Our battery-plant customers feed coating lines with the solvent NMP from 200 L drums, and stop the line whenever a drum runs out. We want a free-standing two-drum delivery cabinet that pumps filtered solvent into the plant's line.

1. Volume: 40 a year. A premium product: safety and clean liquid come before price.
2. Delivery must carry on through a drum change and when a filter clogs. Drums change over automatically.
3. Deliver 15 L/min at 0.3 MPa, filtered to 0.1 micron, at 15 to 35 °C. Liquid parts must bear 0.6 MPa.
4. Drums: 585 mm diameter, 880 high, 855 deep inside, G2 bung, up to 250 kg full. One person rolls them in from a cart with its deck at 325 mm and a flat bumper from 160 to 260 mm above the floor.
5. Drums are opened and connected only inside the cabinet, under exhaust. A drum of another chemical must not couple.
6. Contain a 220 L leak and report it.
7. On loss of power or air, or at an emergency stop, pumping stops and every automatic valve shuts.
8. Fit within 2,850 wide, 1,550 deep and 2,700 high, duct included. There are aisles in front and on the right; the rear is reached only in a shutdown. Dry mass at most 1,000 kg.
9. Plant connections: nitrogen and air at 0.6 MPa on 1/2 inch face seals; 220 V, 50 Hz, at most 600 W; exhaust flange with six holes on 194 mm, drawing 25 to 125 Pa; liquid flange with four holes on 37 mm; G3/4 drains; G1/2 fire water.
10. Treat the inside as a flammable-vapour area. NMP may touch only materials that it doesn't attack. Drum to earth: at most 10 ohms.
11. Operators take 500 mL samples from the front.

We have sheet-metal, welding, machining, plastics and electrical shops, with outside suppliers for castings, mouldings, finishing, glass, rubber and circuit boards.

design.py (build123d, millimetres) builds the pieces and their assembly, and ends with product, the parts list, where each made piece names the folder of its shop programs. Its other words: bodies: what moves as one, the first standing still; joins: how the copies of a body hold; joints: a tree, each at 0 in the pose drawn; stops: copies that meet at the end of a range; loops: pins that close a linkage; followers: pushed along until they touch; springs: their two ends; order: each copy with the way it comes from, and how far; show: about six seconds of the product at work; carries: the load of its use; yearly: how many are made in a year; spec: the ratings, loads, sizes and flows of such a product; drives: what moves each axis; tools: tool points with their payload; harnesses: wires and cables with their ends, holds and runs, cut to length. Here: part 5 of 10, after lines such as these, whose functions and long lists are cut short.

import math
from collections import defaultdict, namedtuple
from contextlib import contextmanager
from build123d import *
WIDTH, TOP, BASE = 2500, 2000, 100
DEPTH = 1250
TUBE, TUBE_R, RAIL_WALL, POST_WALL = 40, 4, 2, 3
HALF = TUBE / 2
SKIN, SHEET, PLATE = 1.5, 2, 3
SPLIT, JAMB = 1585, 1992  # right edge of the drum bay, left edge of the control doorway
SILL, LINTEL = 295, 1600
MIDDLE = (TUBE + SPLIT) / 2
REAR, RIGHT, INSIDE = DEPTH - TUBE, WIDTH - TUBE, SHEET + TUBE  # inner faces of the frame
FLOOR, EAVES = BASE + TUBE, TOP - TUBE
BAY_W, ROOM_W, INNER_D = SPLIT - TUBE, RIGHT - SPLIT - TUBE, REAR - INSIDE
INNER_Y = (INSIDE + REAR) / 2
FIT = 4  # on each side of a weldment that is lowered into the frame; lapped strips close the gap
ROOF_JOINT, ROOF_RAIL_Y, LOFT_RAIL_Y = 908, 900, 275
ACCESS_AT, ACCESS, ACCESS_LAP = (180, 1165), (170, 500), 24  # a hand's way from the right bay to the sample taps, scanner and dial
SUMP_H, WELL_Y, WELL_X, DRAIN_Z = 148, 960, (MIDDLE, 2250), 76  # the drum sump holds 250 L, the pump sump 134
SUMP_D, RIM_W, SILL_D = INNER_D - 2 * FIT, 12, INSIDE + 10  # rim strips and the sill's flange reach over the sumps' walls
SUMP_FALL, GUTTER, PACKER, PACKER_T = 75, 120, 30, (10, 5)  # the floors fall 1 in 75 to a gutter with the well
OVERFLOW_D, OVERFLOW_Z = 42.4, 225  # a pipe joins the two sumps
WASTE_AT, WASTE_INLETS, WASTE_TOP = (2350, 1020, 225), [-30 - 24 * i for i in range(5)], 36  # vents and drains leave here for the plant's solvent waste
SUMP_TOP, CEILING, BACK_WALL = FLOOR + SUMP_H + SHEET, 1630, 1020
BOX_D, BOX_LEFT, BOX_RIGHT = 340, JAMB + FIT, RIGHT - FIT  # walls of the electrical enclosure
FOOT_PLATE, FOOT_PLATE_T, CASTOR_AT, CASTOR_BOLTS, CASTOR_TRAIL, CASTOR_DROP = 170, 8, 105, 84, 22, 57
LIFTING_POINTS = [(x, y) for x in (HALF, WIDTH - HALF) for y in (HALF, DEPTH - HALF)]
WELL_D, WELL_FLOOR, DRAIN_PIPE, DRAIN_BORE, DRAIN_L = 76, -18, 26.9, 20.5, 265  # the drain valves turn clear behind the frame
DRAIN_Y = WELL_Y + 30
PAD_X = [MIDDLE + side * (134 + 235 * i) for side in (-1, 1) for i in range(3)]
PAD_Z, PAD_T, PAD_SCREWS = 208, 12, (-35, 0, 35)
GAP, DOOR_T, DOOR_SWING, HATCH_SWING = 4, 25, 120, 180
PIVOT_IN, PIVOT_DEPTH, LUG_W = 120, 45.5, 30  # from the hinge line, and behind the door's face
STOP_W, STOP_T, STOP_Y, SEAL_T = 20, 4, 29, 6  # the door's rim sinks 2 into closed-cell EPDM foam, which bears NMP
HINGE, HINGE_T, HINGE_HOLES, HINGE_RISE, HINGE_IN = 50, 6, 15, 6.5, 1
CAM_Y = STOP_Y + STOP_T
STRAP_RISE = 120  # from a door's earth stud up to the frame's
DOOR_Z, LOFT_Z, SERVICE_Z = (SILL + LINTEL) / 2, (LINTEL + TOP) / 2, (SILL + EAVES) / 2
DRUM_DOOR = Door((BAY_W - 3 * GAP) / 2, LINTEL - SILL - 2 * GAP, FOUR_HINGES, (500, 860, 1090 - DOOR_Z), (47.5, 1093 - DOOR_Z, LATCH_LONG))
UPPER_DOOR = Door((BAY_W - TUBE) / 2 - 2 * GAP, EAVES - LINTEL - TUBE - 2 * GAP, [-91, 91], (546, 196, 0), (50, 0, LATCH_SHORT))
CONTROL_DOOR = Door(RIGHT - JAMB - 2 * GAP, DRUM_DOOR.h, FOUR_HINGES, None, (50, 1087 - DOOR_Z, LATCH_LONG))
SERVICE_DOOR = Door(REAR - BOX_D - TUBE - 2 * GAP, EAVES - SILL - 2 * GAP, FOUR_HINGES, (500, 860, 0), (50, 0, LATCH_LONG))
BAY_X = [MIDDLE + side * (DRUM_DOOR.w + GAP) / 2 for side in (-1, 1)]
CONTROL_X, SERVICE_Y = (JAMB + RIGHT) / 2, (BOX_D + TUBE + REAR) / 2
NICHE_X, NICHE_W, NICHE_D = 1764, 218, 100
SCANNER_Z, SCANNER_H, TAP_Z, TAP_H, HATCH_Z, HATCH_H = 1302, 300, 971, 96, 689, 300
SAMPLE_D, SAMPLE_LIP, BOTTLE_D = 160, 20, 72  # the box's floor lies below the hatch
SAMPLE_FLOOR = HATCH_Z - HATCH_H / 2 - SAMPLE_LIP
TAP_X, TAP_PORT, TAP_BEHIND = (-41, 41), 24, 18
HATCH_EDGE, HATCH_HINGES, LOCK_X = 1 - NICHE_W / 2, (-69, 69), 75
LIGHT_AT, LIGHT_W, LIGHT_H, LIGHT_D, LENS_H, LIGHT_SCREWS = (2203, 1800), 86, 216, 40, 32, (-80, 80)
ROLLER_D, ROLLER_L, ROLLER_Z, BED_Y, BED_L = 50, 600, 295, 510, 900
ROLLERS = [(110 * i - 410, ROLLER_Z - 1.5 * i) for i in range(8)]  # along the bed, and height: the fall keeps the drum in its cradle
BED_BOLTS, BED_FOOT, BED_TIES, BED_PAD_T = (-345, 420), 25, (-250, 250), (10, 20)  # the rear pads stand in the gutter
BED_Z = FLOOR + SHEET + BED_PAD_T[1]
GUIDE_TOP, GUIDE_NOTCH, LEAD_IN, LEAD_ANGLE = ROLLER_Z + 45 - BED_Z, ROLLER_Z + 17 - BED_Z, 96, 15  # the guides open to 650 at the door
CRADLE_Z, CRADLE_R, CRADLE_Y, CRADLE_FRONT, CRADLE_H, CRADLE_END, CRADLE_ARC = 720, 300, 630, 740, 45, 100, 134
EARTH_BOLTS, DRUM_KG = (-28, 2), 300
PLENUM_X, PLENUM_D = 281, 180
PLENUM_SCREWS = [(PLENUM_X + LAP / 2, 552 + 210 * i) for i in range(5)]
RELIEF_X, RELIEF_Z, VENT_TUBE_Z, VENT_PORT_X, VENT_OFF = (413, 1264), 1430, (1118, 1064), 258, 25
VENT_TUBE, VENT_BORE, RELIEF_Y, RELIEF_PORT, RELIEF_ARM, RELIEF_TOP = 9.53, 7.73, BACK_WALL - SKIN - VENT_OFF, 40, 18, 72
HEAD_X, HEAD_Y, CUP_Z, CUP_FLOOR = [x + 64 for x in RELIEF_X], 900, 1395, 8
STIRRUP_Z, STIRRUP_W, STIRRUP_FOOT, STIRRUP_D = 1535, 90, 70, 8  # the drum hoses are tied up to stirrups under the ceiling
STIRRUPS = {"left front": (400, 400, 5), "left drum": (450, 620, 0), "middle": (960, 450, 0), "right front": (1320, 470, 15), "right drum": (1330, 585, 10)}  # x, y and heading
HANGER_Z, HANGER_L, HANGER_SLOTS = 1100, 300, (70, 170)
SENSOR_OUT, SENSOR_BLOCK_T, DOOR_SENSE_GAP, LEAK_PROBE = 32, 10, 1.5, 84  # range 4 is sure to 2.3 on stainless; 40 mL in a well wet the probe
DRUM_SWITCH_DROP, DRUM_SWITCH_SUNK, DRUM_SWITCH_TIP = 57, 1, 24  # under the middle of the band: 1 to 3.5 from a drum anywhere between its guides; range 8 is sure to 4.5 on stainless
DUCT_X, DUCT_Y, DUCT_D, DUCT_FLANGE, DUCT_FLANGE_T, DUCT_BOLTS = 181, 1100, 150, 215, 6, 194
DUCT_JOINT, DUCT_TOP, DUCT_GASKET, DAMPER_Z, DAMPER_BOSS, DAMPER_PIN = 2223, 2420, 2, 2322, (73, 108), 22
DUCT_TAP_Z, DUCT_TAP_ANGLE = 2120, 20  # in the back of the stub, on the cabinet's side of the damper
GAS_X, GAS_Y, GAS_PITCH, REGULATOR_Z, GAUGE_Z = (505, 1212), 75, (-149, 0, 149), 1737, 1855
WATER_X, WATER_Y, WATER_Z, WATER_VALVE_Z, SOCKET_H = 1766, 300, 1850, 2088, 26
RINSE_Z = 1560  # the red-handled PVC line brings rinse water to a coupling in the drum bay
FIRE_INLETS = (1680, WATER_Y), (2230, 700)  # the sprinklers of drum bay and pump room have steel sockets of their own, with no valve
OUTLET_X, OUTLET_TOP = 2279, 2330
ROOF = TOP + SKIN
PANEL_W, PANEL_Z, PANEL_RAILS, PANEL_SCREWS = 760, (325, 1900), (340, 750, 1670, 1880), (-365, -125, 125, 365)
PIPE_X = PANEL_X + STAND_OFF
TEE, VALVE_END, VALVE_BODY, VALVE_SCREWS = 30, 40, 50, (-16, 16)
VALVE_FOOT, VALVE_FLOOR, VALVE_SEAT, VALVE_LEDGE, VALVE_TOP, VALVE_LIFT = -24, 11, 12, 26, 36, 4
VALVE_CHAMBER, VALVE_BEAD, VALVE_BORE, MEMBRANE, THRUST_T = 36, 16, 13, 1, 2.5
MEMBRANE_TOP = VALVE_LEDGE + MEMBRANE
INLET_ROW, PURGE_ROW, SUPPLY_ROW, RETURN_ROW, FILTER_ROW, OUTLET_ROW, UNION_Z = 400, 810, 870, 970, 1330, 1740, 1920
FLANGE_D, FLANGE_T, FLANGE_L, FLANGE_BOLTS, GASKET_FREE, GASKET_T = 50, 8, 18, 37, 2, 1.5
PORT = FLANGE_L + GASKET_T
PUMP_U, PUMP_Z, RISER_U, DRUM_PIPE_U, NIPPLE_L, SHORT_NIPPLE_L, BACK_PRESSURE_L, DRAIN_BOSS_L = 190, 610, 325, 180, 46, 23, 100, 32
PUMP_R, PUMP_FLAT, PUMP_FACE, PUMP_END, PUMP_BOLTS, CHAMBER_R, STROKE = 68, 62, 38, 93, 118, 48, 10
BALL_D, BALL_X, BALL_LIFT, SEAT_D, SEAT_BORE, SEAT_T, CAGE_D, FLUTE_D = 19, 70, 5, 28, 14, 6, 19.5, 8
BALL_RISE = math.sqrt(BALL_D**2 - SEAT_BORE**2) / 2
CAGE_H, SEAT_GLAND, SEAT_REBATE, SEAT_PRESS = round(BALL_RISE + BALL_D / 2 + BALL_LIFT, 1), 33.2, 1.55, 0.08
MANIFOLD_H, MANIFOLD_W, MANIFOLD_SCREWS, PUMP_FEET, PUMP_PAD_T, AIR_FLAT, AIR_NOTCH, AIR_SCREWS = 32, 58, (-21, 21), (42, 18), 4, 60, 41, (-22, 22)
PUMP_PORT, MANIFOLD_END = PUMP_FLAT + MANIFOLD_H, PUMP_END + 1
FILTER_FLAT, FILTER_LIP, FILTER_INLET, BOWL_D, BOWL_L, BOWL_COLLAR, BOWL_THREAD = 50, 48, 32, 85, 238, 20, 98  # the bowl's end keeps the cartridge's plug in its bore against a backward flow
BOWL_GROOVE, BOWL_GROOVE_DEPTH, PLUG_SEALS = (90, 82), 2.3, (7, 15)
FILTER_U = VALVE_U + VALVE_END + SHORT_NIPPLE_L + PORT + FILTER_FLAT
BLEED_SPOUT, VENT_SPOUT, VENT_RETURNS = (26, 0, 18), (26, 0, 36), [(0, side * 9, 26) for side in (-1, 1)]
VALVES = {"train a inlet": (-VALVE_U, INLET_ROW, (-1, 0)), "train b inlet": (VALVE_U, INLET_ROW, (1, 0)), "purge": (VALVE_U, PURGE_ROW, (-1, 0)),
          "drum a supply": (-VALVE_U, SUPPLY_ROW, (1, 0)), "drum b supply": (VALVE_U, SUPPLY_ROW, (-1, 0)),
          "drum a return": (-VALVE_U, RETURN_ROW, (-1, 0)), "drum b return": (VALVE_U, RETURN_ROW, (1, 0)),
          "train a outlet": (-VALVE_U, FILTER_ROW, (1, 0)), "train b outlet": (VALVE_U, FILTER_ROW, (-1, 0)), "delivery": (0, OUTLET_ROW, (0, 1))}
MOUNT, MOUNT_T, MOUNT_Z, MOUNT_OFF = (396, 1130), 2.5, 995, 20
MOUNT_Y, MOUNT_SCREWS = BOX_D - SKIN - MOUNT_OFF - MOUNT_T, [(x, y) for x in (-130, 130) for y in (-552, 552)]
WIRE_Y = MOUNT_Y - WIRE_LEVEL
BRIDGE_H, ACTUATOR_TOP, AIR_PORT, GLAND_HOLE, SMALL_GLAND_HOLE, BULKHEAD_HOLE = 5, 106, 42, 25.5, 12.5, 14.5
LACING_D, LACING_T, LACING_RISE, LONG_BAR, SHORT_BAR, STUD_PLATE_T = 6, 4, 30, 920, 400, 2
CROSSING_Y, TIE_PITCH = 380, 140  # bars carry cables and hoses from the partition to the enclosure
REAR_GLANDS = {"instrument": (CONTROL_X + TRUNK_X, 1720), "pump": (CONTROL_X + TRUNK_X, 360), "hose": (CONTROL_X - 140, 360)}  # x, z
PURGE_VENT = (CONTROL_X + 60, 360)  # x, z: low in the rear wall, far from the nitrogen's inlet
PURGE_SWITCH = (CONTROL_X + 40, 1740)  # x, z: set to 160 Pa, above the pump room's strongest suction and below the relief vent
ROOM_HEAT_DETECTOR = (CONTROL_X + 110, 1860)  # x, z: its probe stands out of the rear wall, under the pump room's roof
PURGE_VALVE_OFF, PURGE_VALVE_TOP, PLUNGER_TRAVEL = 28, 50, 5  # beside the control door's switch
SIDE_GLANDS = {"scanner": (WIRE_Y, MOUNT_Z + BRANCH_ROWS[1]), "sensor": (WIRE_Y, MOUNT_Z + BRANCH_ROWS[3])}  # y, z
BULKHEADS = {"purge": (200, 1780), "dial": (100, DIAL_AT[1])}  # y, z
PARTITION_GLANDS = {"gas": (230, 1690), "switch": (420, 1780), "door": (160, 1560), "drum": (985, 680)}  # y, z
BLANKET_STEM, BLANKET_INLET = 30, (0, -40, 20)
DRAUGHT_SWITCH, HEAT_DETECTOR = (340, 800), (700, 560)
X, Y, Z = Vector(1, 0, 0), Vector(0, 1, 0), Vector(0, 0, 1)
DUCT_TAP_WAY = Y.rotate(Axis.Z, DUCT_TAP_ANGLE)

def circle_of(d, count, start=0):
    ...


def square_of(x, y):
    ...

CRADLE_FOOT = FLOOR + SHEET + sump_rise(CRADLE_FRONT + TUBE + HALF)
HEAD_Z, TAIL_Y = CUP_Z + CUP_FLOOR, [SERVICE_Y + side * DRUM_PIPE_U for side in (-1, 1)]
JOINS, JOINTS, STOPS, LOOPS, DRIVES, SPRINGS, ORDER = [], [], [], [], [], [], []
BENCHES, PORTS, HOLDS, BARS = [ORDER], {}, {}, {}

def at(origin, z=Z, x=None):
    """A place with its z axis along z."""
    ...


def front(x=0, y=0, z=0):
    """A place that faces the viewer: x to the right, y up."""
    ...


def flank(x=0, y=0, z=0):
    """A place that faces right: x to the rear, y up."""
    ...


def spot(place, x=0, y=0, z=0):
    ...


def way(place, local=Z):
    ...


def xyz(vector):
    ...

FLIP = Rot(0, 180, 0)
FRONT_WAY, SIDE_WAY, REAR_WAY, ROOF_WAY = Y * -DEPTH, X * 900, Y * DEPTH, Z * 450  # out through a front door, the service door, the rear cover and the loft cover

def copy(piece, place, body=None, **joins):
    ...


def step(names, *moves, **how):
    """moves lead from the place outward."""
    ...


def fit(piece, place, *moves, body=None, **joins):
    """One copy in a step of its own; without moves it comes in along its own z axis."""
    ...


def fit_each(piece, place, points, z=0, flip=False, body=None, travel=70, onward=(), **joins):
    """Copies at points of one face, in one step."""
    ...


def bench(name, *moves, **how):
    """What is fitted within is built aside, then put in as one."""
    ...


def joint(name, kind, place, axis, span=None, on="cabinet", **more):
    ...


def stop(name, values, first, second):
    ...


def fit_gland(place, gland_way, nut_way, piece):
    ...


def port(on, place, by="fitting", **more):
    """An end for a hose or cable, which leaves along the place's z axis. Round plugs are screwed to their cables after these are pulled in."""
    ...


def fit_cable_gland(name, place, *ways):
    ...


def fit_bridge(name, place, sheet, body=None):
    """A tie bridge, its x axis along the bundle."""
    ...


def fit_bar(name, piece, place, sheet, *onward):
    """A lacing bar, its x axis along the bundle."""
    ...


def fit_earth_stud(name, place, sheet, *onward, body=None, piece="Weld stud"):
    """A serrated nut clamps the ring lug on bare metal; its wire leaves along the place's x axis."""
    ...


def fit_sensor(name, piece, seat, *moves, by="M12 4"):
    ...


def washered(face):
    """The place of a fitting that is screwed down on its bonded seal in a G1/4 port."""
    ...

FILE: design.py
def fit_bleed_valve(name, face, *moves):
    """Its outlet looks along the face's x axis."""
    seat = washered(face)
    PORTS[name] = port(fit("Bleed valve", seat, *moves), seat * at(BLEED_SPOUT, X))


# ---------------------------------------------------------------- frame: TIG welded in a jig
LEFT_X, SPLIT_X, RIGHT_X, JAMB_X, BEHIND_Y, REAR_Y = HALF, SPLIT + HALF, WIDTH - HALF, JAMB - HALF, SHEET + HALF, DEPTH - HALF
BASE_Z, SILL_Z, LINTEL_Z, EAVES_Z = BASE + HALF, SILL - HALF, LINTEL + HALF, TOP - HALF
FEET = [Pos(x, y, BASE) * Rot(0, 0, turned) for x, y, turned in ((0, 0, 0), (SPLIT + TUBE, SHEET, 90), (WIDTH, 0, 90), (0, DEPTH, 270), (SPLIT + TUBE, DEPTH, 180), (WIDTH, DEPTH, 180))]
foot_plates = step([copy("Foot plate", place) for place in FEET], Z * 50)
step([copy("Nut m16", place * Pos(HALF, HALF), weld=plate) for place, plate in zip(FEET, foot_plates)], Z * 50)
left_post, middle_post, right_post, corner_post, rear_post, service_post = step([
    copy(piece, Pos(spot(place, HALF, HALF)) * Rot(0, 0, 90 * (piece == "Service post")), weld=plate)
    for piece, place, plate in zip(("Left post", "Middle post", "Right post", "Corner post", "Cover post", "Service post"), FEET, foot_plates)], Z * 50)
step([copy("Lifting plug", Pos(*corner, TOP), weld=post) for corner, post in zip(LIFTING_POINTS, (left_post, corner_post, right_post, service_post))], Z * 50)


def rail_across(piece, x, y, z, *ends):
    return fit(piece, at((x, y, z), X, Z), Y * (60 if y > DEPTH / 2 else -60), weld=ends)


def rail_back(piece, x, y, z, *ends):
    return fit(piece, at((x, y, z), Y, X), Z * 60, weld=ends)


bay_front = [rail_across(piece, TUBE, y, z, left_post, middle_post) for piece, y, z in (("Bay rail", BEHIND_Y, BASE_Z), ("Bay rail", BEHIND_Y, SILL_Z - SHEET), ("Bay rail", HALF, LINTEL_Z), ("Roof rail", HALF, EAVES_Z))]
bay_rear = [rail_across("Bay rail", TUBE, REAR_Y, z, corner_post, rear_post) for z in (BASE_Z, LINTEL_Z, EAVES_Z)]
room_front = [rail_across("Room rail", SPLIT + TUBE, BEHIND_Y, z, middle_post, right_post) for z in (BASE_Z, EAVES_Z)]
room_rear = [rail_across("Room rail", SPLIT + TUBE, REAR_Y, z, rear_post, service_post) for z in (BASE_Z, EAVES_Z)]
left_rails = [rail_back("Side rail", LEFT_X, TUBE, z, left_post, corner_post) for z in (BASE_Z, SILL_Z, LINTEL_Z, EAVES_Z)]
split_rails = [rail_back("Cross rail", SPLIT_X, INSIDE, z, middle_post, rear_post) for z in (BASE_Z, SILL_Z, LINTEL_Z, EAVES_Z)]
right_rails = [rail_back("Side rail", RIGHT_X, TUBE, z, right_post, service_post) for z in (BASE_Z, EAVES_Z)]
bearers = {x: rail_back("Cross rail", x, INSIDE, BASE_Z, bay_front[0], bay_rear[0]) for x in (bay + side * (ROLLER_L / 2 + HALF) for bay in BAY_X for side in (-1, 1))}
room_bearers = {x: rail_back("Cross rail", x, INSIDE, BASE_Z, room_front[0], room_rear[0]) for x in [RIGHT - ROOM_W / 2]}
jamb = fit("Jamb", Pos(JAMB_X, BEHIND_Y, FLOOR), Y * -60, weld=room_front)
rear_jamb = fit("Cover jamb", Pos(JAMB_X, REAR_Y, FLOOR), Y * 60, weld=room_rear)
side_jamb = fit("Jamb", Pos(RIGHT_X, BOX_D + HALF, FLOOR), X * 60, weld=right_rails)
doorway_rails = [rail_across("Doorway rail", JAMB, BEHIND_Y, z, jamb, right_post) for z in (SILL_Z, LINTEL_Z)]
service_sill = rail_back("Service sill", RIGHT_X, BOX_D + TUBE, SILL_Z, side_jamb, service_post)
sump_rails = [rail_across(piece, x, y, SILL_Z, *ends) for piece, x, y, ends in (
    ("Sump rail", SPLIT + TUBE, BEHIND_Y, (middle_post, jamb)), ("Sump rail", SPLIT + TUBE, REAR_Y, (rear_post, rear_jamb)), ("Doorway rail", JAMB, REAR_Y, (rear_jamb, service_post)))]
mullion = fit("Mullion", Pos(MIDDLE, HALF, LINTEL + TUBE), Y * -60, weld=bay_front[2:])

# ---------------------------------------------------------------- sumps and inner walls: seal welded
sumps, sump_ends, LEAK_SWITCHES = [], [], [at((x, WELL_Y - 15, FLOOR + SHEET + SENSOR_BLOCK_T), Z, Y) for x in WELL_X]
for piece, start, length, well_x, seat, under, fields in zip(("Drum sump", "Pump sump"), (TUBE, SPLIT + TUBE), (BAY_W, ROOM_W), WELL_X, LEAK_SWITCHES, (bearers, room_bearers), (BAY_X, room_bearers)):
    for name, t in zip(("Thick packer", "Thin packer"), PACKER_T):
        step([copy(name, Pos(x, WELL_Y - GUTTER / 2 - t * SUMP_FALL, FLOOR), weld=[bearer for u, bearer in under.items() if abs(u - x) < ROLLER_L / 2 + TUBE]) for x in fields], Z * 30)
    with bench(piece.lower(), Z * 1900):
        sumps.append(fit(piece, Pos(start + length / 2, 0, FLOOR), weld=under.values()))
        for x, side in ((start + FIT, -1), (start + length - FIT - SHEET, 1)):
            end = "Inner sump end" if abs(x - SPLIT_X) < TUBE else "Sump end"
            sump_ends.append(fit(end, flank(x, INNER_Y, FLOOR + SUMP_H / 2), X * side * 30, weld=sumps[-1]))
        fit("Sensor block", seat, Z * 160, weld=sumps[-1])
    well = fit("Drain well", Pos(well_x, WELL_Y, DRAIN_Z), Z * -50, weld=sumps[-1])
    fit("Well bottom", Pos(well_x, WELL_Y, DRAIN_Z), Z * -30, weld=well)
    fit("Drain nipple", at((well_x, DRAIN_Y, DRAIN_Z), Y), Y * 280, weld=well)
fit("Overflow pipe", flank(SPLIT_X, INNER_Y, OVERFLOW_Z), weld=sump_ends[1:3])
rims = [fit("Long rim strip", at((x + inward * RIM_W / 2, INNER_Y, SUMP_TOP), Z, Y), weld=[end, rail])
        for x, inward, end, rail in zip((TUBE, SPLIT, SPLIT + TUBE, RIGHT), (1, -1, 1, -1), sump_ends, (left_rails[1], split_rails[1], split_rails[1], service_sill))]
for y, rails in ((INSIDE + RIM_W / 2, (sump_rails[0], doorway_rails[0])), (REAR - RIM_W / 2, sump_rails[1:])):
    fit("Short rim strip", Pos(RIGHT - ROOM_W / 2, y, SUMP_TOP), weld=[sumps[1], *rails])

with bench("sill", Y * -60):
    sill = fit("Sill", front(MIDDLE), weld=[*bay_front[:2], left_post])
    fit("Pad strip", front(MIDDLE, SHEET, PAD_Z), Y * 60, weld=sill)
left_liner = fit("Left liner", flank(TUBE), Z * 1750, weld=[rims[0], left_rails[2]])
partition = fit("Partition", flank(SPLIT - SKIN), Z * 1750, weld=[rims[1], split_rails[2]])
ACCESS_COVER = at((SPLIT - SKIN, *ACCESS_AT), -X, -Y)
fit("Access frame", ACCESS_COVER, weld=partition)
plenum = fit("Plenum", at(((TUBE + SKIN + PLENUM_X) / 2, BACK_WALL + PLENUM_D, (SUMP_TOP + CEILING) / 2), Y, -X), Z * 1750, weld=left_liner)
back_liner = fit("Back liner", front(y=BACK_WALL), Z * 1750, weld=[plenum, partition])
plenum_face = fit("Plenum face", front(y=BACK_WALL), Z * 1750, weld=[left_liner, back_liner, plenum])
fit_bar("back wall", "Long lacing bar", front(560, BACK_WALL, PARTITION_GLANDS["drum"][1]), back_liner, FRONT_WAY)
DRUM_SWITCHES = [at((x, CRADLE_Y + CRADLE_R + DRUM_SWITCH_SUNK + DRUM_SWITCH_TIP, CRADLE_Z - PLATE - DRUM_SWITCH_DROP), Y, -Z) for x in BAY_X]
CRADLE_ENDS = [front(MIDDLE + side * ((BAY_W - CRADLE_END) / 2 - SKIN - FIT), CRADLE_FRONT, CRADLE_Z - PLATE - CRADLE_H / 2) * Rot(0, 0, 90 - 90 * side) for side in (-1, 1)]
# two more of the nose's plates are the ledges that the shelf's ends lap
ledges = [fit("Cradle nose", at((MIDDLE + side * ((BAY_W - CRADLE_H) / 2 - SKIN), (CRADLE_FRONT + BACK_WALL) / 2, CRADLE_Z - PLATE), Z, Y), weld=wall) for side, wall in ((-1, left_liner), (1, partition))]
with bench("cradle", Z * 1400):
    shelf = fit("Cradle shelf", Pos(0, 0, CRADLE_Z), weld=[*ledges, back_liner])
    for x, seat, end in zip(BAY_X, DRUM_SWITCHES, CRADLE_ENDS):
        fit("Cradle band", Pos(x, CRADLE_Y, CRADLE_Z - PLATE), Z * -60, weld=shelf)
        fit("Drum switch block", seat, Z * -60, weld=shelf)
        fit("Cradle end", end, Z * -60, weld=shelf)
    fit("Cradle nose", front(MIDDLE, CRADLE_FRONT, CRADLE_Z - PLATE - CRADLE_H / 2), Z * -60, weld=shelf)
    fit("Cradle leg", Pos(MIDDLE, CRADLE_FRONT + TUBE, CRADLE_FOOT), Z * -60, weld=[shelf, sumps[0]])
HEADS, cups, reliefs = [Pos(x, HEAD_Y, HEAD_Z) for x in HEAD_X], [], []
for x, place in zip(HEAD_X, HEADS):
    bracket = fit("Cup bracket", at((x, HEAD_Y, CUP_Z - PLATE), -Z), Y * -70, weld=back_liner)  # its leg stands behind the head
    cups.append(fit("Parking cup", place, weld=bracket))
for bay, piece, x, z in zip("ab", ("Left vent tube", "Right vent tube"), RELIEF_X, VENT_TUBE_Z):
    elbow = fit("Vent elbow", front(VENT_PORT_X, BACK_WALL - SKIN, z), weld=plenum_face)
    tube = fit(piece, front(y=RELIEF_Y), X * 11, crimp=elbow)
    place = Pos(x, RELIEF_Y, RELIEF_Z)
    relief = fit("Blanket valve", place, crimp=tube, weld=back_liner)
    reliefs.append(relief)
    PORTS[f"relief {bay}"] = port(relief, place * Pos(0, 0, RELIEF_TOP))
fit_bar("partition", "Long lacing bar", flank(SPLIT, 180, SIDE_GLANDS["sensor"][1]), partition, X * 60, Z * 1200)
fit_bar("partition upright", "Short lacing bar", at((SPLIT, WIRE_Y, 1030), X, Z), partition)
for name, y, z in (("partition foot", WIRE_Y, 600), ("partition head", 350, 1770)):
    fit_bridge(name, at((SPLIT, y, z), X, Z), partition)
ceiling = fit("Ceiling", Pos(0, 0, CEILING), Z * 400, weld=[left_liner, partition, back_liner, plenum, bay_front[2], bay_rear[1]])
for name in ("gas", "switch"):
    fit_bar(f"loft {name}", "Long lacing bar", Pos(560, PARTITION_GLANDS[name][0], CEILING + SKIN), ceiling)
fit_bar("ceiling", "Short lacing bar", at((1000, PARTITION_GLANDS["door"][0], CEILING), -Z), ceiling, Z * -60, FRONT_WAY)
for name, (x, y, heading) in STIRRUPS.items():
    place = Pos(x, y, CEILING) * Rot(0, 0, heading) * front()
    stirrup = fit("Hose stirrup", place, Z * -100, FRONT_WAY, weld=ceiling)
    for face, turned in (("front", 0), ("rear", 180)):
        BARS[f"{name} stirrup {face}"] = stirrup, place * Pos(0, STIRRUP_Z - CEILING) * Rot(turned, 0, 0), STIRRUP_D / 2
fit_bridge("left wall", at((TUBE + SKIN, 540, 1475), X, Y), left_liner)
BLANKET_TEE = Pos(RELIEF_X[0], 640, CEILING + SKIN + STUD_PLATE_T)
fit("Stud plate", BLANKET_TEE * Pos(-16, 0, -STUD_PLATE_T), weld=ceiling)
fit_bar("loft blanket", "Long lacing bar", Pos(560, BLANKET_TEE.position.Y, CEILING + SKIN), ceiling)
centre_post = fit("Centre post", Pos(MIDDLE, STOP_Y + HALF, SILL), Y * -80, weld=[sill, bay_front[2]])
hanger = fit("Dip tube hanger", Pos(MIDDLE, STOP_Y + TUBE, HANGER_Z), Y * 10, X * 200, FRONT_WAY, weld=centre_post)
for bay, side in zip("ab", (-1, 1)):
    fit_earth_stud(f"clamp {bay} stud", at((MIDDLE + side * 25, STOP_Y + TUBE + HANGER_L - 55, HANGER_Z - 6), -Z, -Y), hanger, X * side * 200, FRONT_WAY)
for x in GAS_X:
    fit("Regulator panel", front(x, GAS_Y, REGULATOR_Z), Z * 400, weld=ceiling)
water_drop = fit("Water drop", front(y=WATER_Y), X * 150, ROOF_WAY, weld=partition)
rinse_coupling = fit("Rinse coupling", at((SPLIT - SKIN, WATER_Y, RINSE_Z), -X), X * -100, Z * -100, FRONT_WAY, weld=partition)
rinse_pipe = fit("Rinse pipe", front(y=WATER_Y), X * 150, ROOF_WAY, weld=rinse_coupling)
sprinkler_socket = fit("Water socket", at((MIDDLE, WATER_Y, CEILING), -Z), Z * -120, X * -200, FRONT_WAY, weld=ceiling)
fit("Sprinkler pipe", front(y=WATER_Y), Z * 400, weld=[water_drop, sprinkler_socket])
roof_rail = fit("Roof rail", at((TUBE, ROOF_RAIL_Y, EAVES_Z), X, Z), Z * 60, weld=[left_rails[3], split_rails[3]])
fit("Loft rail", at((TUBE, LOFT_RAIL_Y, EAVES_Z), X, Z), Z * 60, weld=[left_rails[3], split_rails[3]])
panel_rails = [fit("Panel rail", at((JAMB_X, INSIDE, z), Y, X), X * 60, weld=[jamb, rear_jamb]) for z in PANEL_RAILS]
for name, n, up in (("low", 0, 1), ("middle", 2, 1), ("high", 3, -1)):
    fit_bar(f"{name} crossing", "Crossing bar", at((SPLIT, CROSSING_Y, PANEL_RAILS[n] + up * HALF), Z * up), [partition, panel_rails[n]], Y * 100, SIDE_WAY)

MOUNT_AT = front(CONTROL_X, MOUNT_Y, MOUNT_Z)
with bench("enclosure", Y * (TUBE + FIT), Z * 1750):
    enclosure = fit("Enclosure", front(y=BOX_D))
    left_wall, right_wall = box_walls = [fit(f"{hand} enclosure wall", flank(x), Y * -60, weld=[enclosure, doorway_rails[1], room_front[1]]) for hand, x in (("Left", BOX_LEFT), ("Right", BOX_RIGHT - SKIN))]
    fit("Enclosure floor", Pos(CONTROL_X, (CAM_Y + BOX_D - SKIN) / 2, SILL), Z * -30, weld=[enclosure, *box_walls, doorway_rails[0]])
    fit_each("Weld standoff", MOUNT_AT, MOUNT_SCREWS, -MOUNT_T - MOUNT_OFF, weld=enclosure)
    for name, x in (("mains stud", -90), ("plate stud", 60)):
        fit_earth_stud(name, at((CONTROL_X + x, BOX_D - SKIN, LINTEL + TUBE), -Y, X * math.copysign(1, x)), enclosure, piece="Stud plate")
    fit_bridge("mains", at((JAMB + 50, BOX_D - SKIN, 1760), -Y, Z), enclosure)
    fit_bridge("network", at((BOX_LEFT + SKIN, 130, 1660), X, Z), left_wall)
    fit_bridge("light", at((BOX_RIGHT - SKIN, 160, LIGHT_AT[1]), -X, Y), right_wall)
    fit_bar("enclosure left", "Short lacing bar", at((BOX_LEFT + SKIN, 200, 1030), X, Z), left_wall)
    fit_bar("enclosure right", "Short lacing bar", at((BOX_RIGHT - SKIN, 130, 1000), -X, Z), right_wall)
fit("Closing strip", Pos(RIGHT, BOX_D, SILL), Y * 60, weld=[enclosure, side_jamb])
fit_bar("enclosure back", "Long lacing bar", at((REAR_GLANDS["hose"][0], BOX_D, 600), Y, Z), enclosure)
fit_bar("enclosure top", "Short lacing bar", at((JAMB + 30, BOX_D, 1924), Y), enclosure)

# ---------------------------------------------------------------- front, stop strips, skins and roofs
with bench("control front", Y * -180):
    control_front = fit("Control front", front(), weld=[middle_post, jamb, *room_front, *doorway_rails, sump_rails[0], *box_walls])
    for piece, ends, low, high, deep in (("Scanner niche", ["Niche end"] * 2, SCANNER_Z - SCANNER_H / 2, SCANNER_Z + SCANNER_H / 2, NICHE_D),
                                         ("Tap niche", ["Niche end"] * 2, TAP_Z - TAP_H / 2, TAP_Z + TAP_H / 2, NICHE_D),
                                         ("Sample box", ["Sample box floor", "Sample box end"], SAMPLE_FLOOR, HATCH_Z + HATCH_H / 2, SAMPLE_D)):
        niche = fit(piece, at((NICHE_X, SHEET + deep, (low + high) / 2), Y, -X), weld=control_front)
        box_floor, _ = (fit(end, Pos(NICHE_X, SHEET + deep / 2, level), Y * 180, weld=[niche, control_front]) for end, level in zip(ends, (low - SKIN, high)))
    BOTTLE = Pos(NICHE_X + TAP_X[1], SHEET + NICHE_D + TAP_BEHIND, SAMPLE_FLOOR)
    fit("Bottle ring", BOTTLE, Z * 30, Y * -170, weld=box_floor)
    fit("Hatch hinge strip", front(NICHE_X + HATCH_EDGE - HINGE_HOLES, SHEET, HATCH_Z), Y * 180, weld=control_front)
keeper = fit("Lock keeper", front(NICHE_X + NICHE_W / 2 - 6, SHEET, HATCH_Z), weld="Sample box-1")

# name, piece, sizes, place, hand, level strip, upright strip, frame members below, above, at the hinges and at the latch
Doorway = namedtuple("Doorway", "name piece door place hand level upright members")
LOFT_X = [MIDDLE + side * (BAY_W + TUBE) / 4 for side in (-1, 1)]
DOORWAYS = [
    Doorway("left drum door", "Left drum door", DRUM_DOOR, front(BAY_X[0], 0, DOOR_Z), -1, "Bay stop", "Upright stop", (sill, bay_front[2], left_post)),
    Doorway("right drum door", "Right drum door", DRUM_DOOR, front(BAY_X[1], 0, DOOR_Z), 1, "Bay stop", "Upright stop", (sill, bay_front[2], middle_post)),
    Doorway("left upper door", "Upper door", UPPER_DOOR, front(LOFT_X[0], 0, LOFT_Z), -1, "Bay stop", "Loft upright stop", (*bay_front[2:], left_post, mullion)),
    Doorway("right upper door", "Upper door", UPPER_DOOR, front(LOFT_X[1], 0, LOFT_Z), 1, "Bay stop", "Loft upright stop", (*bay_front[2:], middle_post, mullion)),
    Doorway("control door", "Control door", CONTROL_DOOR, front(CONTROL_X, 0, DOOR_Z), 1, "Control stop", "Upright stop", (*doorway_rails, right_post, jamb)),
    Doorway("service door", "Service door", SERVICE_DOOR, flank(WIDTH, SERVICE_Y, SERVICE_Z), 1, "Service stop", "Service upright stop", (service_sill, right_rails[1], service_post, side_jamb))]
strips, DOOR_SWITCHES, STAY_PIVOTS = {}, {}, {}
for name, _, door, place, hand, level, upright, members in DOORWAYS:
    shift = hand * (door.w - UPPER_DOOR.w) / 2 if door is DRUM_DOOR else 0  # these end at the centre post
    x, y = door.w / 2 + GAP - STOP_W / 2, door.h / 2 + GAP - STOP_W / 2
    seats = [(level, shift, -y, 0), (level, shift, y, 0), (upright, hand * x, 0, 90), (upright, -hand * x, 0, 90)]
    strips[name] = [fit(piece, place * Pos(u, v, -STOP_Y) * Rot(0, 0, turned), weld=member) for (piece, u, v, turned), member in zip(seats, members)]
    fit_earth_stud(f"{name} frame stud", place * at((hand * (x - FIT), STRAP_RISE, -CAM_Y), -Z, X * -hand - Y), strips[name][2], way(place, X * -hand) * 100, way(place) * 150)
    STAY_PIVOTS[name] = place * at((hand * (door.w / 2 - HINGE_IN - PIVOT_IN), y - STOP_W / 2 - 1, -PIVOT_DEPTH), Y, X * -hand)
    fit("Stay lug", STAY_PIVOTS[name], Z * -40, way(place) * 150, weld=strips[name][1])
    if door is not UPPER_DOOR:
        DOOR_SWITCHES[name] = place * at((hand * (70 - door.w / 2), y + 6 - SENSOR_OUT, -CAM_Y - SENSOR_BLOCK_T), -Z, -Y)
        fit("Sensor block", DOOR_SWITCHES[name], Z * -60, weld=strips[name][1])

DOOR_VALVE = DOOR_SWITCHES["control door"] * Pos(0, PURGE_VALVE_OFF)
fit("Sensor block", DOOR_VALVE, Z * -60, weld=strips["control door"][1])
JOINS += [[wall, strip, "weld"] for wall, strip in zip((right_wall, left_wall), strips["control door"][2:])]

stub = fit("Exhaust stub", Pos(DUCT_X, DUCT_Y, CEILING + SKIN), Z * 400, weld=ceiling)
fit("Bay roof", Pos(0, 0, TOP), Z * 240, weld=[stub, roof_rail, bay_rear[2], left_rails[3], split_rails[3]])
fit("Duct flange", Pos(DUCT_X, DUCT_Y, DUCT_JOINT - DUCT_FLANGE_T), weld=stub)
duct_tap = fit("Pressure tap", at(Vector(DUCT_X, DUCT_Y, DUCT_TAP_Z) + DUCT_TAP_WAY * (DUCT_D / 2 - 2), DUCT_TAP_WAY, Z), weld=stub)
room_roof = fit("Room roof", Pos(0, 0, TOP), weld=[room_front[1], room_rear[1], split_rails[3], right_rails[1], enclosure, *box_walls])
fire_inlets = [fit("Water socket", Pos(*inlet, ROOF), weld=[room_roof, *pipes]) for inlet, pipes in zip(FIRE_INLETS, ([water_drop], []))]
ROOM_SPRINKLER = at((*FIRE_INLETS[1], ROOF - 40), -Z)
fit("Water socket", ROOM_SPRINKLER, Z * -60, SIDE_WAY, weld=fire_inlets[1])
fit("Water nipple", Pos(WATER_X, WATER_Y, ROOF), weld=[room_roof, rinse_pipe])
fit("Left skin", flank(), X * -40, weld=[left_post, corner_post, *left_rails])
fit("Right skin", flank(WIDTH), weld=[right_post, side_jamb, service_sill, *right_rails])
fit("Bay rear skin", front(y=DEPTH), Y * 40, weld=[corner_post, rear_post, *bay_rear])
rear_skin = fit("Room rear skin", front(y=DEPTH), Y * 40, weld=[rear_jamb, service_post, *room_rear, sump_rails[2]])
WASTE = at(WASTE_AT, Y, Z)
waste_manifold = fit("Waste manifold", WASTE, Z * 200, SIDE_WAY, weld=fit("Drain nipple", WASTE, Y * 280, weld=[sumps[1], rear_skin]))

# ---------------------------------------------------------------- feet, castors, pads, drains and switches
step([copy("Levelling foot", Pos(spot(place, HALF, HALF, -BASE))) for place in FEET], Z * -50)
for n, (place, swivel) in enumerate(((FEET[0], 180), (FEET[2], 180), (FEET[3], 90), (FEET[5], 0)), 1):  # at the four corners
    place, fork_body, wheel_body = place * Pos(CASTOR_AT, CASTOR_AT, -FOOT_PLATE_T), f"castor {n}", f"castor wheel {n}"
    fork = place * Rot(0, 0, swivel)
    axle = fork * at((0, CASTOR_TRAIL, -CASTOR_DROP), X)
    step([copy("Castor plate", place), copy("Castor fork", fork, fork_body), copy("Castor wheel", axle, wheel_body)], Z * -100)
    fit_each("Bolt m8x12", place, square_of(CASTOR_BOLTS / 2, CASTOR_BOLTS / 2), -4, True, travel=110)
    joint(fork_body, "hinge", place, Z)
    joint(wheel_body, "hinge", axle, Z, on=fork_body)
fit_each("Dock pad", front(), [(x, PAD_Z) for x in PAD_X])
fit_each("Cap screw m5x16", front(), [(x, PAD_Z + z) for x in PAD_X for z in PAD_SCREWS], PAD_T / 2)
for name, x in zip(("bay drain", "pump room drain"), WELL_X):
    place = at((x, DRAIN_Y + DRAIN_L + 21, DRAIN_Z), Y)
    pair = step([copy("Drain valve", place), copy("Drain valve ball", place * Rot(90, 0, 0), name)], Y * 90)
    joint(name, "hinge", place, X, (0, 90), holds_by=pair)
for name, seat, onward in zip(("bay leak", "pump room leak"), LEAK_SWITCHES, ([X * -200, FRONT_WAY], [SIDE_WAY])):
    fit_sensor(name, "Leak switch", seat, Z * 250, *onward)
for name, seat in DOOR_SWITCHES.items():
    fit_sensor(name, "Proximity switch", seat, way(seat) * 45, Z * -60, way(seat) * -200)
door_valve, plunger = step([copy("Door valve", DOOR_VALVE), copy("Door valve plunger", DOOR_VALVE, "door valve")], Y * 45, Z * -60, Y * -200)
joint("door valve", "slide", DOOR_VALVE, -Z, (0, PLUNGER_TRAVEL))
stop("door valve", [PLUNGER_TRAVEL], plunger, door_valve)
PORTS["door valve"] = port(door_valve, DOOR_VALVE * Pos(0, 0, PURGE_VALVE_TOP))
for bay, seat in zip("ab", DRUM_SWITCHES):
    fit_sensor(f"drum {bay}", "Drum switch", seat, way(seat) * 30, Z * -100, FRONT_WAY, by="lead")
fit_each("Button screw m3x6", front(y=BACK_WALL), PLENUM_SCREWS, SKIN, travel=DEPTH)
for place in CRADLE_ENDS:
    fit_each("Bolt m6x12", place, [(x, 0) for x in EARTH_BOLTS])
for name, (x, z) in REAR_GLANDS.items():
    fit_cable_gland(name, at((x, BOX_D, z), Y), [Y * 100, SIDE_WAY], [Z * (DOOR_Z - z), FRONT_WAY])
fit_gland(at((PURGE_VENT[0], BOX_D, PURGE_VENT[1]), Y), [Y * 100, SIDE_WAY], [Z * (DOOR_Z - PURGE_VENT[1]), FRONT_WAY], "Purge vent")
place = front(ROOM_HEAT_DETECTOR[0], BOX_D - SKIN, ROOM_HEAT_DETECTOR[1])

PORTS["pump room heat"] = port(fit_gland(place, [Y * -80, Z * -600, FRONT_WAY], [Y * 40, SIDE_WAY], "Heat detector"), place * flank(30, 0, 47), "screw")
place = front(PURGE_SWITCH[0], BOX_D - SKIN, PURGE_SWITCH[1])  # reports the loss of the purge
PORTS["purge switch"] = port(fit_gland(place, [Y * -60, Z * -600, FRONT_WAY], [Y * 40, SIDE_WAY], "Draught switch"), place * flank(30, 0, 47), "screw")
for name, (y, z) in SIDE_GLANDS.items():
    fit_cable_gland(name, at((BOX_LEFT, y, z), -X), [X * -80, REAR_WAY], [FRONT_WAY])
for name, (y, z) in PARTITION_GLANDS.items():
    fit_cable_gland(name, flank(SPLIT, y, z), [X * 80, Z * -50, REAR_WAY], [ROOF_WAY] if z > CEILING else [Z * -100, FRONT_WAY])
for bay, x in zip("ab", RELIEF_X):
    place = Pos(x, RELIEF_Y, CEILING + SKIN)
    second_stage = fit_gland(place, [Z * 40, Y * -250, ROOF_WAY], [Y * -30, Z * 20, Y * -200, Z * -100, FRONT_WAY], "Blanket regulator")
    PORTS |= {f"blanket {bay} in": port(second_stage, place * front(*BLANKET_INLET)), f"blanket {bay} out": port(second_stage, place * Pos(0, 0, -BLANKET_STEM) * FLIP)}
for name, (y, z) in BULKHEADS.items():
    place = at((BOX_LEFT, y, z), -X)
    union = fit("Bulkhead union", place, X * -100, REAR_WAY)
    PORTS |= {f"{name} union": port(union, place * Pos(0, 0, 10)), f"{name} inside": port(union, place * Pos(0, 0, -22) * FLIP)}
    fit("Gauge nut", place * Pos(0, 0, -SKIN) * FLIP, X * 150, Z * -400, FRONT_WAY)
tee = fit("Hose tee", BLANKET_TEE, ROOF_WAY)
fit("Earth nut", BLANKET_TEE * Pos(-16, 0, 5), ROOF_WAY)
PORTS |= {f"tee {name}": port(tee, BLANKET_TEE * at(out * 20 + Z * 7, out)) for name, out in (("in", -Y), ("a", Y), ("b", X))}
for name, piece, (x, y) in (("draught", "Draught switch", DRAUGHT_SWITCH), ("heat", "Heat detector", HEAT_DETECTOR)):
    place = Pos(x, y, CEILING + SKIN)
    PORTS[name] = port(fit_gland(place, [ROOF_WAY], [Z * -60, FRONT_WAY], piece), place * front(0, -30, 47), "screw")
fit_gland(Pos(OUTLET_X, SERVICE_Y, ROOF), [], [SIDE_WAY], "Pipe gland")

# ---------------------------------------------------------------- roller beds
BED_RAILS, UNDER_DRUM = [], ([], [])
for bay, x, under in zip("ab", BAY_X, UNDER_DRUM):
    floor = Pos(x, BED_Y, BED_Z)
    front_bolts, rear_bolts = ([(side * (ROLLER_L / 2 + BED_FOOT), y) for side in (-1, 1)] for y in BED_BOLTS)
    for piece, bolts in (("Bed pad", front_bolts), ("Rear bed pad", rear_bolts)):
        fit_each(piece, floor, bolts, travel=250, onward=[FRONT_WAY], weld=sumps[0])
    with bench(f"roller bed {bay}", Z * 200, Y * -1000):
        sides = [floor * at((side * ROLLER_L / 2, 0, 0), X * -side, Y * -side) for side in (-1, 1)]
        rails = step([copy(f"{hand} roller rail", place) for hand, place in zip(("Left", "Right"), sides)], Z * 50)
        step([copy("Bed tie", floor * at((-ROLLER_L / 2, y, 70), X), weld=rails) for y in BED_TIES], Z * 160)
        for side, rail in zip((-1, 1), rails):
            splayed = floor * Pos(side * (ROLLER_L + PLATE) / 2, LEAD_IN - BED_L / 2 - 0.4) * Rot(0, 0, side * LEAD_ANGLE) * at((0, 0, 0), -X, -Y)
            fit("Lead in", splayed, X * side * 60, weld=rail)
        for n, (y, z) in enumerate(ROLLERS, 1):
            place, name = at((x, BED_Y + y, z), X), f"roller {bay}{n}"
            roller = step([copy("Roller shaft", place, rests=rails), copy("Roller", place, name)], Z * 80)[1]
            joint(name, "hinge", place, Z)
            if abs(BED_Y + y - CRADLE_Y) < CRADLE_R:
                under.append(roller)
    fit_each("Bolt m6x12", floor, front_bolts + rear_bolts, PLATE, travel=250, onward=[FRONT_WAY])
    BED_RAILS.append(rails)


# ---------------------------------------------------------------- process module: orbital welded on its panel in a clean room
def pipe_spot(u, z):
    return Vector(PIPE_X, SERVICE_Y + u, z)


def in_line(u, z, run=Y, face=X):
    """A place in the plane of the pipes, its x axis along the run."""
    return at(pipe_spot(u, z), face, run)


def weld_in(piece, place, *others):
    return fit(piece, place, X * 160, weld=others)


FLANGED = {}  # port faces, their z axes toward the pipe
for bay, side in zip("ab", (-1, 1)):
    FLANGED |= {f"pump {bay} inlet": at(pipe_spot(side * PUMP_U, PUMP_Z - PUMP_PORT), -Z),
                f"pump {bay} outlet": at(pipe_spot(side * PUMP_U, PUMP_Z + PUMP_PORT)),
                f"filter {bay} inlet": at(pipe_spot(side * (FILTER_U + FILTER_FLAT), FILTER_ROW), Y * side),
                f"filter {bay} outlet": at(pipe_spot(side * (FILTER_U - FILTER_FLAT), FILTER_ROW), Y * -side),
                f"dampener {bay}": Pos(pipe_spot(side * RISER_U, FILTER_ROW + 3 * TEE + NIPPLE_L + PORT)) * FLIP}


def weld_flange(name, pipe):
    return weld_in("Pipe flange", FLANGED[name] * Pos(0, 0, GASKET_T), pipe)


def lay_gasket(name, side):
    """It is laid on the open face, and the joint then closes squarely on it. side: 1 on the port, -1 on the pipe's flange."""
    fit("Flange gasket", FLANGED[name] * Pos(0, 0, (GASKET_T - GASKET_FREE) / 2), way(FLANGED[name]) * side * 10, X * 120)


def fit_line_gauge(port_block):
    fit("Line gauge", washered(port_block * Pos(0, 0, 20)), X * 80)


def flexing(diaphragm, body, rim, hub):
    """A diaphragm flexes between its rim, clamped in the housing, and its hub, clamped on the moving body."""
    SPRINGS.append({"copy": diaphragm, "from": ["cabinet", xyz(rim)], "to": [body, xyz(hub)]})


def fit_actuator(name, place, valve_body):
    with bench(f"{name} actuator", X * 120):
        case, stem = step([copy("Actuator case", place), copy("Actuator stem", place, name)], X * 50)
        poppet = fit("Valve poppet", place, X * -30, body=name)
        fit("Thrust ring", place * Pos(0, 0, MEMBRANE_TOP), X * -30)
        diaphragm = fit("Valve diaphragm", place, X * -30, body=name, press=poppet)
    joint(name, "slide", place, Z, (0, VALVE_LIFT))
    stop(name, [0], diaphragm, valve_body)
    stop(name, [VALVE_LIFT], stem, case)
    flexing(diaphragm, name, *(spot(place, 0, r, VALVE_LEDGE + MEMBRANE / 2) for r in (19, 7.3)))
    PORTS[name] = port(case, place * Pos(0, 0, ACTUATOR_TOP))
    DRIVES.append({"joint": name, "by": [case, stem], "rated": 450, "peak": 650, "speed": 15})  # 0.5 MPa on the piston, less the spring


def fit_pump(name, centre):
    pump, chambers = front(*centre), {}
    housing = fit("Air housing", pump)
    fit("Rod bush", pump, press=housing)
    fit("Rod seal", pump, Y * 70)
    fit("Rod bush", pump * FLIP, press=housing)
    fit("Pump rod", pump, Y * -90, body=name)
    for side, half in ((1, pump), (-1, pump * FLIP)):
        inner = fit("Inner piston", half, body=name)
        diaphragm = fit("Pump diaphragm", half, body=name)
        fit("Outer piston", half, body=name)
        flexing(diaphragm, name, *(spot(half, 0, r, PUMP_FACE - 1) for r in (CHAMBER_R + 2, 5)))
        chambers[-side] = fit("Liquid housing", half)
        fit_each("Cap screw m6x65", half, circle_of(PUMP_BOLTS, 6), PUMP_END)
        stop(name, [-side * STROKE], inner, housing)
    joint(name, "slide", pump, Z, (-STROKE, STROKE))
    for end, up, seat_z in (("inlet", -1, -PUMP_FLAT), ("outlet", 1, PUMP_FLAT - SEAT_T)):
        for n, side in enumerate((-1, 1), 1):
            seat_at, ball_body = Pos(centre + Y * side * BALL_X + Z * seat_z), f"{name} {end} ball {n}"
            ball_at = seat_at * Pos(0, 0, SEAT_T + BALL_RISE)
            joint_face = at(centre + Y * side * BALL_X + Z * up * PUMP_FLAT, Z * up)
            seat, ball = copy("Ball seat", joint_face * Pos(0, 0, -SEAT_T), press=chambers[side]), copy("Check ball", ball_at, ball_body)
            for each in (seat, ball)[::up]:
                step([each], Z * up * 60)
            fit("Seat seal", joint_face * Pos(0, 0, -SEAT_REBATE / 2), press=seat)
            joint(ball_body, "slide", ball_at, Z, (0, BALL_LIFT), holds_by="load")
            stop(ball_body, [0], ball, seat)
        manifold = at(centre + Z * up * PUMP_FLAT, Z * up, Y)
        fit("Pump manifold", manifold)
        fit_each("Cap screw m6x35", manifold, square_of(BALL_X, MANIFOLD_SCREWS[1]), MANIFOLD_H - 7)
        fit("Screw plug", manifold * at((MANIFOLD_END, 0, 12), X))
    air_valve = at(centre + X * AIR_FLAT, X)
    spool = fit("Pump air valve", air_valve)
    PORTS[name] = port(spool, air_valve * Pos(0, 0, AIR_PORT))
    PORTS[f"{name} solenoid"] = port(spool, air_valve * Pos(0, 50, 38), "M12 4", keyed="labelled with its pump")
    DRIVES.append({"joint": name, "by": [housing, diaphragm], "rated": 2200, "peak": 3100, "speed": 75})  # 0.5 and 0.69 MPa on 45 cm2
    fit_each("Cap screw m6x35", air_valve, [(0, y) for y in AIR_SCREWS], 26)


def fit_filter(name, place):
    head = fit("Filter head", place)
    fit_bleed_valve(f"{name} drain", at(spot(place, FILTER_INLET, 0, 28), -Z))
    lip = place * Pos(0, 0, -FILTER_LIP)
    fit("Bowl seal", lip * Pos(0, 0, 1.15), Z * 30)
    return head, lip


def close_filter(name, head, lip):
    """Cartridge, bowl and nut go in by the service door, as at each change."""
    with bench(f"{name} cartridge", Z * 40, SIDE_WAY):
        cartridge = fit("Filter cartridge", lip)
        step([copy("Cartridge seal", lip * Pos(0, 0, z), press=[cartridge, head]) for z in PLUG_SEALS], Z * -30)
    with bench(f"{name} bowl", Z * 270, X * 120, Z * -100, SIDE_WAY):
        collar = fit("Bowl collar", lip)
        tube = fit("Bowl tube", lip * Pos(0, 0, -BOWL_COLLAR), Z * 30, weld=collar)
        fit("Bowl bottom", lip * Pos(0, 0, -BOWL_COLLAR - BOWL_L), Z * 30, weld=tube)
    fit("Bowl nut", lip, Z * 320, SIDE_WAY)
    seat = washered(Pos(spot(lip, z=-BOWL_COLLAR - BOWL_L - 26)))
    vent = fit("Vent valve", seat, Z * 20, SIDE_WAY)
    PORTS.update({f"{name} vent": port(vent, seat * at(VENT_SPOUT, X)), f"{name} gas": port(vent, seat * at(BLEED_SPOUT, X))})


PANEL = flank(JAMB, SERVICE_Y)
VALVE_AT = {name: in_line(u, z, Y * flow[0] + Z * flow[1]) for name, (u, z, flow) in VALVES.items()}
valve, elbows, filters = {}, {}, {}


def weld_drum_valve(bay, side, line, tee):
    name = f"drum {bay} {line}"
    valve[name] = weld_in("Valve body", VALVE_AT[name], tee)
    elbows[bay, line] = weld_in("Pipe elbow", in_line(side * DRUM_PIPE_U, VALVES[name][1], Y * -side, Z * -side), valve[name])
